Subject: Disk mirroring board for our stepper control computers

Hello,

We service lithography steppers. Each has a control computer that runs from one disk, and when that disk dies the machine stands idle for a day. We need a circuit board that keeps two disks as identical copies and looks to the computer like one ordinary disk. We can't change the computer's software. If a disk fails, the machine must carry on, people in the room must hear about it, and the disk must be changeable without tools while the machine runs.

The board screws to seven M3 standoffs, 6 mm high, in our drive cage. From the near left one, the others are at (0, 97), (0, 169.5), (0, 226), (67, 0), (67, 116.5) and (67, 226) mm. Two 3.5 inch SATA drives (1.5 Gbit/s) slide in square to the board. Their connectors are centred at (65.9, 73.2) and (65.9, 193.2), within 0.4 mm, and take a push of up to 25 N. There is room for 85 x 260 mm, and 18 mm above the standoffs without cables.

Older computers have a 40-pin ATA cable, newer ones a 7-pin SATA cable. Power comes on a 4-pin disk drive plug. Each drive takes 0.7 A at 5 V and 2 A at 12 V while it starts; the board itself may take 0.75 A at 5 V. Our panel and service leads end in 14-way and 16-way sockets at 2.54 mm pitch, and 3-way and 4-way PH housings.

Installers set five yes/no options on site, without a computer. Rack air is 5 to 45 °C. Boards must arrive free of flux residue.

We need 1,000 a year at no more than €100 each to build. The maker is an electronics assembly shop with no money for moulds and nobody to write disk firmware.

Regards,
Field service purchasing

# The design

**What the cage and the cables fix**

The standoffs, the drive positions and every plug are given. My freedom lies in how the copying is done, how the circuit is divided and placed, and what the board is made of.

The worst electrical case is both drives starting together: 2 × 2 = 4 A at 12 V, and 2 × 0.7 + 0.75 = 2.15 A at 5 V. The worst mechanical case is a 25 N push on a drive socket. The worst moment for the data is a drive going in while the other one is working.

**One board across the whole cage**

I could put a small socket board behind each drive and cable both to a control card. That adds a data link and a power link for each drive, with connectors at both ends, and the €100 aim speaks against them. One board reaches all seven standoffs and both drives.

The standoffs span 67 × 226 mm. With 4 mm beyond the hole centres on every side the board is 75 × 234 mm. An M3 button head, 5.7 mm across, then stays 1.15 mm inside the edge.

The drive sockets stand along the right edge, 120 mm apart. Power, both host connectors, the two pin strips and the 3-way panel header go along the left edge, so their cables stay away from the drives.

**Copying without writing firmware**

The computer's software is closed to us, so the board must do the mirroring. A processor with its own serial disk ports would need few chips, but somebody would have to write and prove its disk firmware. I choose a ready-made mirroring controller that carries its firmware in its own flash.

Its disk channels are parallel ATA, so three bridge chips convert to serial: one for the host port and one for each drive. The 40-pin host cable needs no bridge.

The bridges could sit around the controller, but the 1.5 Gbit/s pairs to the drives would then have further to run. I put each bridge near its connector instead. From chip centre to the middle of the signal contacts' soldered tails is 18 mm at the near drive, 27 mm at the far drive and 19 mm at the host plug. The slower parallel buses cover the distance.

**Seating a drive in a running machine**

Each socket has a guide post at either end, tapering over 1.8 mm to a 0.3 mm square point. In the narrower direction the point catches an error of (1.8 − 0.3) / 2 = 0.75 mm. The drive may be out by 0.4 mm, the screws have 0.1 mm of play in their 3.2 mm holes, and the socket's locks have 0.1 mm in theirs. That makes 0.6 mm.

Two ground contacts, P4 and P12, meet the drive 1.4 mm below the socket's mouth. The others meet it at 1.9 mm, so ground leads by 0.5 mm.

If the supplies were joined straight to the socket, the new drive's empty capacitors would pull down the supply of the working one. Each drive therefore has a transistor switch and a fuse in its 5 V feed and in its 12 V feed. With about 110 µF in the drive and a 6 ms rise, the 12 V inrush is 110 µF × 12 V / 6 ms = 0.22 A. Both inputs are estimates to be tested.

**Six copper layers**

Four layers would give either a ground under each outer signal layer or proper supply areas, but not both. Six give parts and signals, ground, signals with 12 V, the 5, 3.3 and 1.8 V areas, ground, then signals again. Both outer layers face a ground. Eight layers would cost more and I have no use for them.

Linear regulators make 3.3 V and 1.8 V. Switching regulators would run cooler, but they add coils and noise near the fast pairs.

**Thickness against the drive's push**

I choose ordinary 1.6 mm FR4. The near socket lies between two right-edge standoffs 116.5 mm apart, 43.3 mm from one of them. I take half the board's width as a simple beam:

- Stiffness: I = 37.5 × 1.6³ / 12 = 12.8 mm⁴, with E about 20 GPa.
- Sag at 25 N: about 3 mm.
- Stress: 25 × 73.2 × 43.3 / 116.5 = 680 N·mm, and 680 × 0.8 / 12.8 = 43 MPa.

The soldered pins reach 1.4 mm below the board, so about 1.6 mm remains above the cage. The laminate is safe at that stress, as FR4 takes over 300 MPa in bending. The surface strain, 43 / 20,000 = 0.2%, is a risk to ceramic capacitors and solder joints nearby.

A 2.4 mm board would sag only 0.3 times as much. But the bought connectors' pins reach 3 mm below the top face, and only 0.6 mm would be left for the solder joint. I keep 1.6 mm, but before release each socket needs a prop beneath it to the cage floor, which isn't in the model yet, and then a strain test.

**Being heard, and being set**

Lamps on a panel can go unseen, so a buzzer sounds as well. A self-driven 5 V type at 2.3 kHz takes 30 mA and needs no tone circuit, just a transistor to switch it. No diode stands beside it for the coil's spike, so the spike at that transistor is to be tested. Wash water would enter its 2 mm sound port, so it comes with a 10 mm adhesive seal and a pull tab, removed before use.

For the options I use a six-pole slide switch near the board's front edge: five poles and a spare. Each slider moves 0.7 mm and is held at either end by a detent. The switch's slots have no seal against wash water yet, so a taped, washable type must be chosen. Loose jumper caps would also work, but they get lost.

**Everything bought except the bare board**

With no money for moulds, every housing is a catalogue part. Only the bare board is made to our drawing: etched, laminated once, drilled, plated and routed.

The drive sockets have surface-soldered tails, so only two lock holes each pierce the layers. The other connectors go through the board. Most holes are 0.2 to 0.3 mm over the pin's largest width. The two open pin strips are tighter, with 1.0 mm holes over 0.91 mm corners. The ATA header omits pin 20 as its key.

The drive sockets stand on 0.6 mm feet so that wash water can get under them. The power inlet stands on a rail of that height, 4.3 mm wide, which encloses its pins, so water reaches only the rail's sides.

**Order of assembly**

1. Reflow the underside, then the top with the controller, switch and drive sockets.
2. Inspect the joints.
3. Insert the host plug, headers, inlet and buzzer from above and solder them.
4. Wash and dry with the buzzer and the switch sealed.
5. Program the controller, label it and test with both kinds of host.

**Check against the brief**

- Mirroring, one-disk appearance, running on after a failure: to be tested with both hosts.
- Audible alarm: fitted; loudness in the room to be tested.
- Drive change without tools: met. Change while running: inrush to be tested.
- Standoffs and drive positions: met, on the given centres.
- Drive error of 0.4 mm: the posts catch it, 0.6 mm in total against 0.75 mm; how freely the drive then shifts into line is to be tested.
- 25 N push: clears the cage by estimate; strain stays open until the sockets are propped and tested.
- Room: met, 75 × 234 mm and 15.2 mm above the standoffs.
- Host, power, panel and service plugs: met, by standard connectors.
- Starting current: the inlet is met, 4 A on a 6 A pin; copper heating to be tested.
- Board's own 0.75 A: estimated 0.5 A, to be tested.
- 1.5 Gbit/s: to be tested.
- Five options: not met yet. Six sliders are fitted, but only four pull-up resistors stand behind the switch. Before release a fifth must be added, on an input that the controller's supplier confirms, and reading the fifth option tested.
- 5 to 45 °C: to be tested. The hotter regulator is estimated at 105 °C inside in still air at 55 °C.
- Flux residue: to be tested after washing, also under the inlet's rail and the parts that sit flat; any that trap flux must give way to types with feet clear of the pins.
- 1,000 a year, no moulds: met. No firmware writing: the controller comes with its own; that it suits this board's switch and alarm is to be tested.
- €100: not costed. The single board, six layers, catalogue connectors and ready-made controller serve it.

The weak spots are my own trade-offs. One controller and one power inlet serve both disks, so either can still stop the machine; whether a spare board on site would answer that must be asked of the buyer. Both host connectors share one channel, so only one may be plugged in. A seated drive stands an estimated 3.25 mm above the board, so the right-edge screws need low button heads, and the taller capacitors must be checked under a drive. The controller's pin order and the bridges' mode settings must be confirmed with their suppliers before boards are ordered.

design.py (build123d, millimetres) builds the pieces and their assembly, and ends with product, the parts list, where each made piece names the folder of its shop programs. Its other words: bodies: what moves as one, the first standing still; joins: how the copies of a body hold; joints: a tree, each at 0 in the pose drawn; holds_by: the pair that keeps a setting, or hand, or load; loose: taken away before the rest moves; stops: copies that meet at the end of a range; order: each copy with the way it comes from, and how far; show: about six seconds of the product at work; stands: false if it is held, hung or bolted down; mounted: what a wall, door or bench holds; part_of: the larger machine; yearly: how many are made in a year; spec: the ratings, loads, sizes and flows of such a product.

FILE: design.py
"""Two-drive disk mirroring board: the bare board, its labelled controller, and the bought parts that plug, switch or sound."""
from build123d import *


# Board; places are measured from its near left corner
WIDTH, LENGTH, THICK = 75, 234, 1.6
TAIL = 3  # soldered pins reach so far below the top face
MOUNT_D, INSET = 3.2, 4  # M3 clearance
LEFT, RIGHT, FAR = INSET, WIDTH - INSET, LENGTH - INSET
RIGHT_MID, LEFT_MID, LEFT_REAR = 120.5, 101, 173.5
MOUNTS = [(RIGHT, INSET), (RIGHT, RIGHT_MID), (RIGHT, FAR), (LEFT, LEFT_REAR), (LEFT, LEFT_MID), (LEFT, INSET),
          (LEFT, FAR)]  # behind the power inlet
CONTROLLER_AT = Pos(44.5, 131)
DRIVE_PITCH = 120
SOCKETS_AT = [Pos(69.9, 77.2 + k * DRIVE_PITCH) for k in range(2)]
PLUG_AT, IDE_AT, INLET_AT = Pos(5.2, 86.7), Pos(6, 136.7) * Rot(Z=180), Pos(7.1, 204)
STRIPS_AT = {7: Pos(4.9, 63.5) * Rot(Z=180), 8: Pos(4.9, 37.1)}  # open headers, by their rows
WAFERS_AT = {3: Pos(6.2, 18) * Rot(Z=-90), 4: Pos(39.3, 5.8)}  # wire headers, by their pins
DIP_AT, BUZZER_AT = Pos(17.5, 7.2), Pos(30, 14.7)
RING_D = 7.3
FIDUCIAL_INSET, BRIDGE_FIDUCIALS, CONTROLLER_FIDUCIAL = 8.3, 11.3, (11.5, 8.4)
DOT_D, PLUS_L, PLUS_AT = 0.8, 2.4, (25.1, 7.9)  # polarity marks: the dot at a pin 1, and the buzzer's plus
FRAME_LINKS = [(-2.2, 9, 90), (-2.2, -7, 270), (-7, 0, 180), (7, 0, 0), (7, 0, 0), (7, 1.2, 90), (7, 0, 0)]  # from each mount

# Parts that the machine places: x, y, turn. Channel H faces the host, A the near drive and B the far one
SPOTS = {
    "U2": (24.3, 88.8, 270), "U3": (50, 164.2, 90), "U4": (48.8, 63.2, 90), "U5": (39.5, 183.4, 270), "U6": (27.6, 161, 270),
    "U7": (20, 26.2, 90), "U8": (37.5, 27, 180), "U9": (30, 67, 90), "U10": (37.5, 38.2, 180), "U11": (20.6, 67, 270),
    "U13": (21.8, 52.3, 270), "U15": (52.5, 104, 180), "U16": (36.3, 104, 180), "U17": (26.8, 104, 180), "U18": (48.3, 38.2, 180),
    "X1": (13, 91.4, 270), "X2": (62, 164.2, 180), "X3": (60, 60.6, 90), "X4": (34.4, 117, 0),
    "Q5": (62.3, 35.7, 90), "Q6": (19.3, 41, 180), "Q7": (19.3, 34.5, 180), "D1": (29.5, 132.3, 90),
    "12V bulk": (23.3, 196, 0), "12V bypass": (32.4, 211.7, 90), "mute filter": (18, 20.7, 0), "H enable": (35.6, 86.8, 0),
    "A D7": (55, 52.2, 90), "B D7": (55, 153.2, 90),
    "F1": (28, 5.8, 0),  # underneath
}
# Evenly spaced parts: x and y of the middle, turn, count, pitch
CHIP_PITCH, ARRAY_PITCH = 1.9, 3.1
ROWS = {
    "H straps": (22.8, 77.2, 270, 10, -CHIP_PITCH), "A straps": (49.7, 73.8, 90, 10, CHIP_PITCH),
    "B straps": (49.7, 174.8, 90, 10, CHIP_PITCH), "B pulls": (39.8, 153.2, 270, 2, CHIP_PITCH),
    "A data": (47.9, 52.2, 90, 4, ARRAY_PITCH), "B data": (47.9, 153.2, 90, 4, ARRAY_PITCH),
    "poles": (16.4, 14.1, 90, 4, -CHIP_PITCH), "two-wire bus": (39.3, 9.7, 0, 2, 3.8), "seated": (60.7, 81.6, 0, 2, -3.8),
    "idle pulls": (45, 130, 90, 5, CHIP_PITCH), "level shifters": (21, 73.3, 0, 2, 7),  # underneath
}
COLUMNS = {
    "5V bulk": (39.5, 211.7, 0, 2, 14), "reset": (27.5, 132.7, 90, 2, 3.8),
    "IDE reset": (13.7, 111, 0, 2, CHIP_PITCH), "IDE data": (13.7, 123.5, 0, 4, -5.1),
    "IDE strobes": (13.7, 139.7, 0, 7, CHIP_PITCH), "IDE address": (13.7, 157.7, 0, 10, CHIP_PITCH),
    "A strobes": (38.2, 63.5, 0, 10, -CHIP_PITCH), "B strobes": (38.9, 165.5, 0, 7, -CHIP_PITCH),
    "A mode": (59.4, 54.7, 0, 3, CHIP_PITCH), "B mode": (60.7, 156.4, 0, 5, CHIP_PITCH),
    "enables": (46.3, 104.3, 0, 4, CHIP_PITCH), "debounce": (58.8, 102.6, 0, 5, CHIP_PITCH),
    "lamps": (11.2, 37.1, 0, 8, -2.54), "busy lamps": (11.2, 57.2, 0, 2, CHIP_PITCH),
    "bases": (31.3, 37, 0, 5, CHIP_PITCH), "base pulls": (24.2, 39, 0, 2, CHIP_PITCH),
    "programming": (59.5, 138, 0, 6, 2.54),  # underneath
}
# A drive's two power switches: y from its socket's middle; x of the MOSFET, its bleeder and its two capacitors
SWITCH_Y, SWITCH_X = {"5V": 8.9, "12V": 15.1}, (52.5, 58.1, 60, 62.5)
FUSE_X, GATE_X, GATE_PITCH = 51.1, 56, 1.5  # each switch's fuse and gate network, underneath
# From a regulator to the capacitors at its input and its output
REGULATOR_CANS, REGULATOR_CHIPS = [(-3.6, 11.9, 90), (2.2, 11.9, 90)], [(-4.9, 6.4, 180), (3.5, 6.4, 0)]

# Controller: low-profile quad flat pack (JEDEC MS-026), 128 leads
QFP_L, QFP_W, QFP_TOP, QFP_LIFT, QFP_PITCH = 20, 14, 1.5, 0.1, 0.5
QFP_REACH, QFP_LEAD_W, LEAD_T = 1, 0.2, 0.15
LABEL_L, LABEL_W, LABEL_SHIFT, FILM = 11.5, 10.5, 0.9, 0.1

# SATA faces (Serial ATA 1.0a): L-shaped tongues of 7 signal and 15 power contacts
SATA_PITCH, SIGNAL_L, POWER_L, TONGUE_GAP = 1.27, 10.41, 20.57, 2.41
TONGUE_T, KEY_L, KEY_T, SATA_PLAY = 1.23, 1.15, 2.3, 0.1
GROUP_STEP = 5  # pitches from S7 to P1
CONTACT_W, CONTACT_T = 0.8, 0.3
SOCKET_BASE, SOCKET_NOSE = (5.8, 42.6, 3), (3.4, 35.6, 8.15)
SLOT_X, GROOVE_X, LEAD_IN = -1.05, 1.2, 0.25  # the tongue's back, the floor of the contacts' grooves, the mouth's chamfer
LEAF_T, STEM_X, CREST_X, TIP_X, LEAF_RAMP, LEAF_TIP = 0.25, 0.75, -0.05, 0.45, 1.5, 1.1
RISER_X, ROOT_Z = -0.8, 1.2  # where a contact is moulded into the base
POST, POST_POINT, POST_TIP, END_ARCH = (1.8, 2.3), (0.3, 0.3), 1.8, (3.4, 1.4, 1.6)
EARLY, LATE = 1.4, 1.9  # contact points below the mouth: P4 and P12 touch first
SOCKET_TAIL_X = -3.3
LOCK_D, LOCK_H, LOCK_DRILL, LOCK_Y, PLUG_LOCK_Y = 1.4, 2, 1.6, 19.5, 6.4  # board locks
PLUG_BASE, PLUG_SHIFT, PLUG_H, GUIDE_L, GUIDE_WALL = (4, 16.6, 3.3), 0.3, 8.5, 2.4, 0.8
PLUG_TAIL_W, GROUND_H, SIGNAL_H = 0.4, 8.2, 7.7  # grounds touch first

# ATA 40-pin header and the open headers: 0.64 square pins at 2.54
PITCH, PIN, KEY_PIN = 2.54, 0.64, 20
IDE_W, IDE_L, IDE_H, IDE_WALL, IDE_FLOOR, IDE_PIN_H = 8.6, 58.6, 13.6, 1.1, 6.5, 12.8
NOTCH_L, WINDOW_W, WINDOW_H, RIB = 4.5, 3.5, 10.3, (0.8, 1.2)

# Disk drive power inlet (SFF-8012): 4 pins at 5.08
INLET_W, INLET_L, INLET_H, INLET_FLOOR, INLET_CORNER = 8.6, 23.8, 10.5, 2, 2
INLET_CAVITY, INLET_KEY = (6.44, 21.14), 1.83
INLET_PITCH, INLET_PIN_D, INLET_PIN_H, INLET_TAIL_D = 5.08, 2.1, 9.5, 1.5
FOOT_H = 0.6  # washing gap under the inlet and the drive sockets

# Wire headers: PH series, 2.0 pitch
PH_PITCH, PH_PIN, PH_PIN_H = 2, 0.5, 5.3
PH_W, PH_H, PH_END, PH_BACK, PH_WALL, PH_FLOOR = 4.5, 6, 1.95, 1.7, 0.5, 1.8

# Half-pitch DIP switch; pole 1 is on the right, and ON is toward the near edge
POLES, DIP_PITCH, DIP_BODY, DIP_REACH, DIP_LEAD_W = 6, 1.27, (8.6, 4.5, 1.5), 1.1, 0.45
SLIDER, STROKE, SLOT_DEPTH, POLES_ON = (0.65, 0.8, 0.8), 0.7, 0.6, (1, 6)

# Buzzer and its wash seal
BUZZER_D, BUZZER_H, BUZZER_PITCH, BUZZER_PIN_D = 12, 9.5, 7.6, 0.6
PORT_D, PORT_DEPTH = 2, 2  # sound port
SEAL_D, TAB_D, TAB_Y = 10, 6.4, -5.3

UP = (Align.CENTER, Align.CENTER, Align.MIN)
FROM_LEFT = (Align.MIN, Align.CENTER)


def row(count, pitch):
    return [(k - (count - 1) / 2) * pitch for k in range(count)]


def numbered(things):
    return dict(enumerate(things, 1))


def two_rows(count):
    return numbered((x, -y) for y in row(count, PITCH) for x in row(2, PITCH))


def wafer_pins(count):
    return numbered((x, 0) for x in row(count, PH_PITCH))


# Pins by number, each in its own part's frame
IDE_PINS = {n: at for n, at in two_rows(20).items() if n != KEY_PIN}
INLET_PINS = numbered((0, y) for y in row(4, INLET_PITCH))
PLUG_PINS = numbered((0, -y) for y in row(7, SATA_PITCH))
BUZZER_PINS = numbered((0, y) for y in row(2, BUZZER_PITCH))
SOCKET_GRID = row(21 + GROUP_STEP, SATA_PITCH)
SOCKET_Y = {f"{group}{n}": y for group, ys in (("S", SOCKET_GRID[:7]), ("P", SOCKET_GRID[-15:])) for n, y in numbered(ys).items()}
EARLY_Y = [SOCKET_Y["P4"], SOCKET_Y["P12"]]
LATE_Y = [y for y in SOCKET_Y.values() if y not in EARLY_Y]
LOCKS = {"MP1": (0, -LOCK_Y), "MP2": (0, LOCK_Y)}
PLUG_LOCKS = {"MP1": (0, PLUG_SHIFT - PLUG_LOCK_Y), "MP2": (0, PLUG_SHIFT + PLUG_LOCK_Y)}
POLE_X = numbered(-x for x in row(POLES, DIP_PITCH))
QFP_LEADS = numbered(Rot(Z=turn) * Pos(across / 2, along)
                     for turn, across, count in ((-90, QFP_W, 38), (0, QFP_L, 26), (90, QFP_W, 38), (180, QFP_L, 26))
                     for along in row(count, QFP_PITCH))
DIP_LEADS = numbered(Rot(Z=turn) * Pos(DIP_BODY[1] / 2, along) for turn in (90, -90) for along in row(POLES, DIP_PITCH))

# Plated holes: place, pins and drill of each part; then the board locks of those that have them
DRILLED = {
    "CN1": (INLET_AT, INLET_PINS, 1.8),
    "CN2": (PLUG_AT, PLUG_PINS, 0.7),
    "CN3": (IDE_AT, IDE_PINS, 1.1),
    "CN4": (SOCKETS_AT[0], {}, None),
    "CN5": (SOCKETS_AT[1], {}, None),
    "CN6": (WAFERS_AT[3], wafer_pins(3), 0.9),
    "CN7": (STRIPS_AT[7], two_rows(7), 1),
    "CN8": (STRIPS_AT[8], two_rows(8), 1),
    "CN11": (WAFERS_AT[4], wafer_pins(4), 0.9),
    "BZ1": (BUZZER_AT, BUZZER_PINS, 0.8),
}
LOCKED = {"CN2": PLUG_LOCKS, "CN4": LOCKS, "CN5": LOCKS}


def plated_holes(ref):
    """Number, place in the part's frame, and drill."""
    _, pins, drill = DRILLED[ref]
    return [(*pin, drill) for pin in pins.items()] + [(*lock, LOCK_DRILL) for lock in LOCKED.get(ref, {}).items()]


def make_board():
    with BuildPart() as board:
        with BuildSketch():
            Rectangle(WIDTH, LENGTH, align=Align.MIN)
            with Locations(MOUNTS):
                Circle(MOUNT_D / 2, mode=Mode.SUBTRACT)
            for ref, (place, *_) in DRILLED.items():
                for _, at, drill in plated_holes(ref):
                    with Locations(place * Pos(*at)):
                        Circle(drill / 2, mode=Mode.SUBTRACT)
        extrude(amount=THICK)
    return board.part


def make_label():
    with BuildPart() as label:
        Box(LABEL_L, LABEL_W, FILM, align=UP)
    return label.part


def bent_strip(points, thick, wide):
    """A contact or lead along a centre line in x and z."""
    with BuildPart() as strip:
        with BuildLine(Plane.XZ) as centre:
            FilletPolyline(points, radius=thick)
        path = centre.wire()
        with BuildSketch(Plane(path @ 0, x_dir=(0, 1, 0), z_dir=path % 0)):
            Rectangle(wide, thick)
        sweep(path=path)
    return strip.part


def make_leads(places, reach, height, wide):
    """A trimmed lead frame: gull wings from a body's sides down to the board."""
    knee = reach * 0.4
    lead = bent_strip([(0, height), (knee, height), (knee, LEAD_T / 2), (reach, LEAD_T / 2)], LEAD_T, wide)
    with BuildPart() as leads:
        with Locations(*places.values()):
            add(lead)
    return leads.part


def make_controller():
    with BuildPart() as body:
        with Locations((0, 0, QFP_LIFT)):
            Box(QFP_L, QFP_W, QFP_TOP - QFP_LIFT, align=UP)
        chamfer(body.edges().filter_by(Axis.Z), 0.3)
        chamfer(body.faces().filter_by(Plane.XY).edges(), 0.1)
        with Locations((2 - QFP_L / 2, 2 - QFP_W / 2, QFP_TOP)):
            Hole(0.4, 0.1)  # pin 1
    return body.part


def make_drive_socket():
    span = SIGNAL_L + TONGUE_GAP + POWER_L
    divider = SIGNAL_L + (TONGUE_GAP - span) / 2
    posts = [(0, y) for y in row(2, SOCKET_NOSE[1] + POST[1])]
    mouth, contact = Plane.XY.offset(SOCKET_NOSE[2]), make_socket_contact(LATE)
    with BuildPart() as socket:
        Box(*SOCKET_BASE, align=UP)
        Box(*SOCKET_NOSE, align=UP)
        with Locations(posts):  # blind-mate guides
            Box(*POST, SOCKET_NOSE[2], align=UP)
        for at in posts:
            for plane, size in ((mouth, POST), (mouth.offset(POST_TIP), POST_POINT)):
                with BuildSketch(plane), Locations(at):
                    Rectangle(*size)
            loft()
        with BuildSketch():  # leaves a foot at each corner
            Rectangle(SOCKET_BASE[0], SOCKET_NOSE[1])
            Rectangle(SOCKET_NOSE[0], SOCKET_BASE[1])
        extrude(amount=FOOT_H, mode=Mode.SUBTRACT)
        with Locations([(0, y) for y in row(2, SOCKET_BASE[1])]):
            Box(*END_ARCH, align=UP, mode=Mode.SUBTRACT)
        with Locations((-SOCKET_BASE[0] / 2, divider)):
            Box(0.8, TONGUE_GAP, SOCKET_BASE[2], align=UP, mode=Mode.SUBTRACT)
        with BuildSketch(mouth):
            for side, length in ((-1, SIGNAL_L), (1, POWER_L)):
                for thick, long in ((TONGUE_T, length), (KEY_T, KEY_L)):
                    with Locations((SLOT_X - SATA_PLAY, divider + side * (TONGUE_GAP + long) / 2)):
                        Rectangle(thick + 2 * SATA_PLAY, long + 2 * SATA_PLAY, align=FROM_LEFT)
        extrude(amount=SOCKET_BASE[2] - SOCKET_NOSE[2], mode=Mode.SUBTRACT)
        rim = socket.faces().filter_by(Plane.XY).group_by(Axis.Z)[-2][0]
        chamfer(rim.inner_wires().edges(), LEAD_IN)
        with Locations([(0, y) for y in SOCKET_Y.values()]):
            Box(GROOVE_X, CONTACT_W + SATA_PLAY, SOCKET_NOSE[2], align=(*FROM_LEFT, Align.MIN), mode=Mode.SUBTRACT)
            add(contact, mode=Mode.SUBTRACT)
        with Locations(*LOCKS.values()):
            Hole(LOCK_D / 2, LOCK_H)
    return socket.part


def make_socket_contact(depth):
    """An L-shaped leaf, free in its groove from the root up. The drive's tongue pushes its crest back 0.3, with 0.6 N."""
    crest = SOCKET_NOSE[2] - depth
    tail = [(SOCKET_TAIL_X, LEAF_T / 2), (RISER_X, LEAF_T / 2), (RISER_X, ROOT_Z)]
    leaf = [(STEM_X, ROOT_Z), (STEM_X, crest - LEAF_RAMP), (CREST_X, crest), (TIP_X, crest + LEAF_TIP)]
    return bent_strip(tail + leaf, LEAF_T, CONTACT_W)


def make_board_lock():
    with BuildPart() as lock:
        with Locations((0, 0, -TAIL)):
            Cylinder(LOCK_D / 2, TAIL + LOCK_H, align=UP)
        chamfer(lock.edges().sort_by(Axis.Z)[0], 0.3)
    return lock.part


def make_host_plug():
    wide, long, high = PLUG_BASE
    end = PLUG_SHIFT + long / 2
    with BuildPart() as plug:
        with Locations((0, PLUG_SHIFT)):
            Box(*PLUG_BASE, align=UP)
        with BuildSketch(Plane.XY.offset(high)):
            with Locations((CONTACT_T / 2 - TONGUE_T, -KEY_L / 2)):  # the contacts are centred on what the key leaves
                Rectangle(TONGUE_T, SIGNAL_L, align=FROM_LEFT)
                with Locations((0, (KEY_L - SIGNAL_L) / 2)):
                    Rectangle(KEY_T, KEY_L, align=FROM_LEFT)
            with Locations((0, end - GUIDE_L / 2)):  # channel for the cable plug's side rib
                Rectangle(wide, GUIDE_L)
                with Locations((0, -GUIDE_WALL)):
                    Rectangle(wide - 2 * GUIDE_WALL, GUIDE_L, mode=Mode.SUBTRACT)
        extrude(amount=PLUG_H - high)
        with Locations(*PLUG_PINS.values()):
            Box(CONTACT_T, CONTACT_W, GROUND_H, align=UP, mode=Mode.SUBTRACT)
        with Locations(*PLUG_LOCKS.values()):
            Hole(LOCK_D / 2, LOCK_H)
    return plug.part


def make_blade(height):
    with BuildPart() as blade:
        Box(CONTACT_T, CONTACT_W, height, align=UP)
        Box(CONTACT_T, PLUG_TAIL_W, 2 * TAIL)
    return blade.part


def make_square_pin(side, height):
    with BuildPart() as pin:
        with Locations((0, 0, -TAIL)):
            Box(side, side, TAIL + height, align=UP)
        chamfer(pin.edges().group_by(Axis.Z)[-1], side / 4)
    return pin.part


def make_ide_header():
    with BuildPart() as header:
        Box(IDE_W, IDE_L, IDE_H, align=UP)
        with Locations([(IDE_W / 2, y) for y in row(3, (IDE_L - RIB[1]) / 2)]):
            Box(*RIB, IDE_H, align=UP)
        with BuildSketch(Plane.XY.offset(IDE_FLOOR)):
            Rectangle(IDE_W - 2 * IDE_WALL, IDE_L - 2 * IDE_WALL)
            with Locations((-IDE_W / 2, 0)):  # polarising notch
                Rectangle(IDE_W, NOTCH_L)
        extrude(amount=IDE_H, mode=Mode.SUBTRACT)
        with Locations([(0, y) for y in row(2, IDE_L - IDE_WALL)]):
            Box(WINDOW_W, IDE_WALL, WINDOW_H, align=UP, mode=Mode.SUBTRACT)
        with Locations(*IDE_PINS.values()):
            Box(PIN, PIN, IDE_FLOOR, align=UP, mode=Mode.SUBTRACT)
    return header.part


def make_power_inlet():
    with BuildPart() as inlet:
        with BuildSketch(Plane.XY.offset(FOOT_H)) as outline:
            Rectangle(INLET_W, INLET_L)
            chamfer(outline.vertices().group_by(Axis.X)[-1], INLET_CORNER)
        extrude(amount=INLET_H - FOOT_H)
        Box(INLET_W / 2, INLET_L, FOOT_H, align=UP)
        with BuildSketch(Plane.XY.offset(INLET_FLOOR)) as cavity:
            Rectangle(*INLET_CAVITY)
            chamfer(cavity.vertices().group_by(Axis.X)[-1], INLET_KEY)  # keys the plug
        extrude(amount=INLET_H, mode=Mode.SUBTRACT)
        with Locations([(x, y, INLET_FLOOR) for x, y in INLET_PINS.values()]):
            CounterBoreHole(INLET_TAIL_D / 2, INLET_PIN_D / 2, INLET_FLOOR - FOOT_H)
    return inlet.part


def make_inlet_pin():
    with BuildPart() as pin:
        with Locations((0, 0, FOOT_H)):
            Cylinder(INLET_PIN_D / 2, INLET_PIN_H - FOOT_H, align=UP)
        fillet(pin.edges().sort_by(Axis.Z)[-1], 0.8)
        Cylinder(INLET_TAIL_D / 2, 2 * TAIL)
    return pin.part


def make_wire_header(count):
    span = (count - 1) * PH_PITCH
    long = span + 2 * PH_END
    with BuildPart() as header:
        with Locations((0, PH_BACK - PH_W / 2)):
            Box(long, PH_W, PH_H, align=UP)
            with Locations((0, 0, PH_FLOOR)):
                Box(long - 2 * PH_WALL, PH_W - 2 * PH_WALL, PH_H, align=UP, mode=Mode.SUBTRACT)
        with Locations((0, PH_BACK, PH_FLOOR)):  # takes the plug's keys
            Box(span - 1, 2 * PH_WALL, PH_H, align=UP, mode=Mode.SUBTRACT)
        with Locations((0, 0, PH_H / 2)):  # lets the end walls spring
            Box(long, 0.8, PH_H, align=UP, mode=Mode.SUBTRACT)
        with Locations(*wafer_pins(count).values()):
            Box(PH_PIN, PH_PIN, PH_FLOOR, align=UP, mode=Mode.SUBTRACT)
    return header.part


def make_dip_switch():
    with BuildPart() as switch:
        Box(*DIP_BODY, align=UP)
        with Locations([(x, 0, DIP_BODY[2] - SLOT_DEPTH) for x in POLE_X.values()]):
            Box(SLIDER[0] + 0.1, SLIDER[1] + STROKE, SLOT_DEPTH, align=UP, mode=Mode.SUBTRACT)
    return switch.part


def make_slider():
    with BuildPart() as slider:
        Box(*SLIDER, align=UP)
        chamfer(slider.edges().group_by(Axis.Z)[-1], 0.1)
    return slider.part


def make_buzzer():
    with BuildPart() as buzzer:
        Cylinder(BUZZER_D / 2, BUZZER_H, align=UP)
        fillet(buzzer.edges().sort_by(Axis.Z)[-1], 0.4)
        with Locations((0, 0, BUZZER_H)):
            Hole(PORT_D / 2, PORT_DEPTH)
        with Locations(*BUZZER_PINS.values()):
            Cylinder(BUZZER_PIN_D / 2, 2 * TAIL)
    return buzzer.part


def make_wash_seal():
    with BuildPart() as seal:
        with BuildSketch():
            Circle(SEAL_D / 2)
            with Locations((0, TAB_Y)):  # pull tab
                Circle(TAB_D / 2)
        extrude(amount=FILM)
    return seal.part


TOP = Pos(0, 0, TAIL)  # the board's top face
THROW = {n: STROKE if n in POLES_ON else -STROKE for n in POLE_X}
SLIDERS_AT = {n: TOP * DIP_AT * Pos(x, -THROW[n] / 2, DIP_BODY[2] - SLOT_DEPTH) for n, x in POLE_X.items()}


def set_out(piece, place, pins):
    return [TOP * place * Location(at) * piece for at in pins]


if __name__ == "__main__":
    socket, lock, slider = make_drive_socket(), make_board_lock(), make_slider()
    early, late = make_socket_contact(EARLY), make_socket_contact(LATE)
    assembly = Compound(children=[
        TOP * Pos(0, 0, -THICK) * make_board(),  # Board-1
        TOP * CONTROLLER_AT * make_controller(),  # Controller-1
        TOP * CONTROLLER_AT * make_leads(QFP_LEADS, QFP_REACH, QFP_TOP / 2, QFP_LEAD_W),  # Controller leads-1
        TOP * CONTROLLER_AT * Pos(LABEL_SHIFT, 0, QFP_TOP) * make_label(),  # Label-1
        *[TOP * place * socket for place in SOCKETS_AT],  # Drive socket
        *[TOP * place * Pos(0, y) * late for place in SOCKETS_AT for y in LATE_Y],  # Socket contact
        *[TOP * place * Pos(0, y) * early for place in SOCKETS_AT for y in EARLY_Y],  # Early contact
        *[TOP * place * Pos(*at) * lock for place in SOCKETS_AT for at in LOCKS.values()],  # Board lock
        TOP * PLUG_AT * make_host_plug(),  # Host plug-1
        *set_out(make_blade(GROUND_H), PLUG_AT, [PLUG_PINS[n] for n in (1, 4, 7)]),  # Ground contact
        *set_out(make_blade(SIGNAL_H), PLUG_AT, [PLUG_PINS[n] for n in (2, 3, 5, 6)]),  # Signal contact
        *set_out(lock, PLUG_AT, PLUG_LOCKS.values()),  # Plug lock
        TOP * IDE_AT * make_ide_header(),  # IDE header-1
        *set_out(make_square_pin(PIN, IDE_PIN_H), IDE_AT, IDE_PINS.values()),  # IDE pin
        TOP * INLET_AT * make_power_inlet(),  # Power inlet-1
        *set_out(make_inlet_pin(), INLET_AT, INLET_PINS.values()),  # Inlet pin
        TOP * WAFERS_AT[3] * make_wire_header(3),  # Panel header-1
        *set_out(make_square_pin(PH_PIN, PH_PIN_H), WAFERS_AT[3], wafer_pins(3).values()),  # Panel pin
        TOP * WAFERS_AT[4] * make_wire_header(4),  # Service header-1
        *set_out(make_square_pin(PH_PIN, PH_PIN_H), WAFERS_AT[4], wafer_pins(4).values()),  # Service pin
        TOP * DIP_AT * make_dip_switch(),  # DIP switch-1
        TOP * DIP_AT * make_leads(DIP_LEADS, DIP_REACH, DIP_BODY[2] / 2, DIP_LEAD_W),  # Switch leads-1
        *[place * slider for place in SLIDERS_AT.values()],  # Slider
        TOP * BUZZER_AT * make_buzzer(),  # Buzzer-1
        TOP * BUZZER_AT * Pos(0, 0, BUZZER_H) * make_wash_seal(),  # Wash seal-1
    ])

# Bought units in their order of assembly, each with its housing first: count in the unit, finish, material
GILDED, TINNED, NYLON = ("gold", "phosphor bronze"), ("tin", "brass C260"), ("white plastic", "PA6 V0")
UNITS = [
    ("ATA RAID 1 controller with flash LQFP-128 3.3 V, core 1.8 V, 0.5 W",
     {"Controller": (1, "black plastic", "cast epoxy"), "Controller leads": (1, "tin", "copper")}),
    ("DIP switch 6-pole 1.27 pitch with detents 24 V 25 mA",
     {"DIP switch": (1, "black plastic", "PPS-GF40"), "Switch leads": (1, *GILDED), "Slider": (POLES, *NYLON)}),
    *2 * [("SATA 22-pin upright receptacle 1.5 A a contact",
           {"Drive socket": (1, "#484c54 plastic", "PPS-GF40"), "Socket contact": (20, *GILDED),
            "Early contact": (2, *GILDED), "Board lock": (2, *TINNED)})],
    ("SATA 7-pin upright plug",
     {"Host plug": (1, "black plastic", "PPS-GF40"), "Ground contact": (3, *GILDED), "Signal contact": (4, *GILDED),
      "Plug lock": (2, *TINNED)}),
    ("PH header 3-pin upright", {"Panel header": (1, *NYLON), "Panel pin": (3, *TINNED)}),
    ("PH header 4-pin upright", {"Service header": (1, *NYLON), "Service pin": (4, *TINNED)}),
    ("disk drive power header 4-pin upright 6 A", {"Power inlet": (1, *NYLON), "Inlet pin": (4, *TINNED)}),
    ("raised box header 2x20 2.54 pitch",
     {"IDE header": (1, "black plastic", "PBT-GF30 V0"), "IDE pin": (len(IDE_PINS), "gold", "brass C260")}),
    ("magnetic buzzer 12 x 9.5 self-driven 5 V 30 mA 2.3 kHz with wash seal",
     {"Buzzer": (1, "black plastic", "PBT-GF30"), "Wash seal": (1, "white plastic", "PET")}),
]
STEPS = [[f"{name}-{UNITS[:k].count(unit) * count + n + 1}" for name, (count, *_) in unit[1].items() for n in range(count)]
         for k, unit in enumerate(UNITS)]
SOLDERED = ["Buzzer-1"] + [copy for _, *parts in STEPS for copy in parts if not copy.startswith(("Slider", "Wash seal"))]

product = {
    "name": "Two-drive disk mirroring board",
    "yearly": 1000,
    "part_of": "drive cage of a lithography stepper's control computer",
    "stands": False,
    "mounted": ["Board-1"],  # on the cage's seven M3 standoffs, with button heads (ISO 7380) under the drives
    "pieces": {
        "Board": {"folder": "board", "material": "FR4", "finish": "#17503c plastic"},  # solder mask and gilded lands
        "Label": {"bought": "self-adhesive printer label 11.5 x 10.5", "material": "PET", "finish": "white plastic"},
        **{name: {"bought": unit, "finish": finish, "material": material}
           for unit, parts in UNITS for name, (_, finish, material) in parts.items()},
    },
    "bodies": {"board": ["Board-1"], "seal": ["Wash seal-1"], **{f"slider {n}": [f"Slider-{n}"] for n in THROW}},
    "joins": [["Label-1", "Controller-1", "glue"], *[[copy, "Board-1", "solder"] for copy in SOLDERED],
              *[[f"{name} pin-{n}", f"{name} header-1", "press"]
                for name, count in (("Panel", 3), ("Service", 4)) for n in wafer_pins(count)]],
    "joints": [
        # The seal sticks to the buzzer until it is peeled off by its tab and thrown away
        {"name": "peel", "type": "slide", "on": "board", "moves": "seal", "loose": True,
         "at": (TOP * BUZZER_AT * Pos(0, 0, BUZZER_H)).position, "axis": [0, 0, 1], "range": [0, 15]},
        # A sprung contact inside the switch holds each slider at either end
        *[{"name": f"pole {n}", "type": "slide", "on": "board", "moves": f"slider {n}", "at": SLIDERS_AT[n].position,
           "axis": [0, 1, 0], "range": sorted([0, THROW[n]]), "holds_by": [f"Slider-{n}", "DIP switch-1"]} for n in THROW],
    ],
    "stops": [{"joint": f"pole {n}", "at": end, "between": [f"Slider-{n}", "DIP switch-1"]} for n in THROW for end in (0, THROW[n])],
    # Controller, switch and sockets are reflowed with the board's own parts, and its open headers go in afterwards
    "order": [{"put": ["Board-1"]}, *[{"put": copies, "from": [0, 0, 1], "travel": 20} for copies in STEPS + [["Label-1"]]]],
    "show": [
        {"move": {"peel": 15}, "seconds": 1.5},
        *[{"move": {f"pole {n}": THROW[n]}, "seconds": 0.6} for n in THROW],
        {"move": {f"pole {n}": 0 for n in THROW}, "seconds": 1},
    ],
    "spec": {
        # The board's own supply; the inlet also passes each drive its 0.7 A at 5 V and up to 2 A at 12 V
        "size": [WIDTH, LENGTH, TAIL + IDE_H], "grams": 90, "volts": 5, "watts": 2.5, "range_c": [0, 55],
        "mates": [["Drive socket-1", "SATA 22-pin receptacle"], ["Drive socket-2", "SATA 22-pin receptacle"],
                  ["Host plug-1", "SATA 7-pin plug"], ["IDE header-1", "ATA 40-pin header"],
                  ["Power inlet-1", "disk drive power 4-pin"], ["Panel header-1", "PH 3-pin"], ["Service header-1", "PH 4-pin"],
                  *[["Board-1", f"pin strip {2 * rows}-pin"] for rows in STRIPS_AT],
                  ["Board-1", f"holes {RIGHT - LEFT}"]],
    },
}
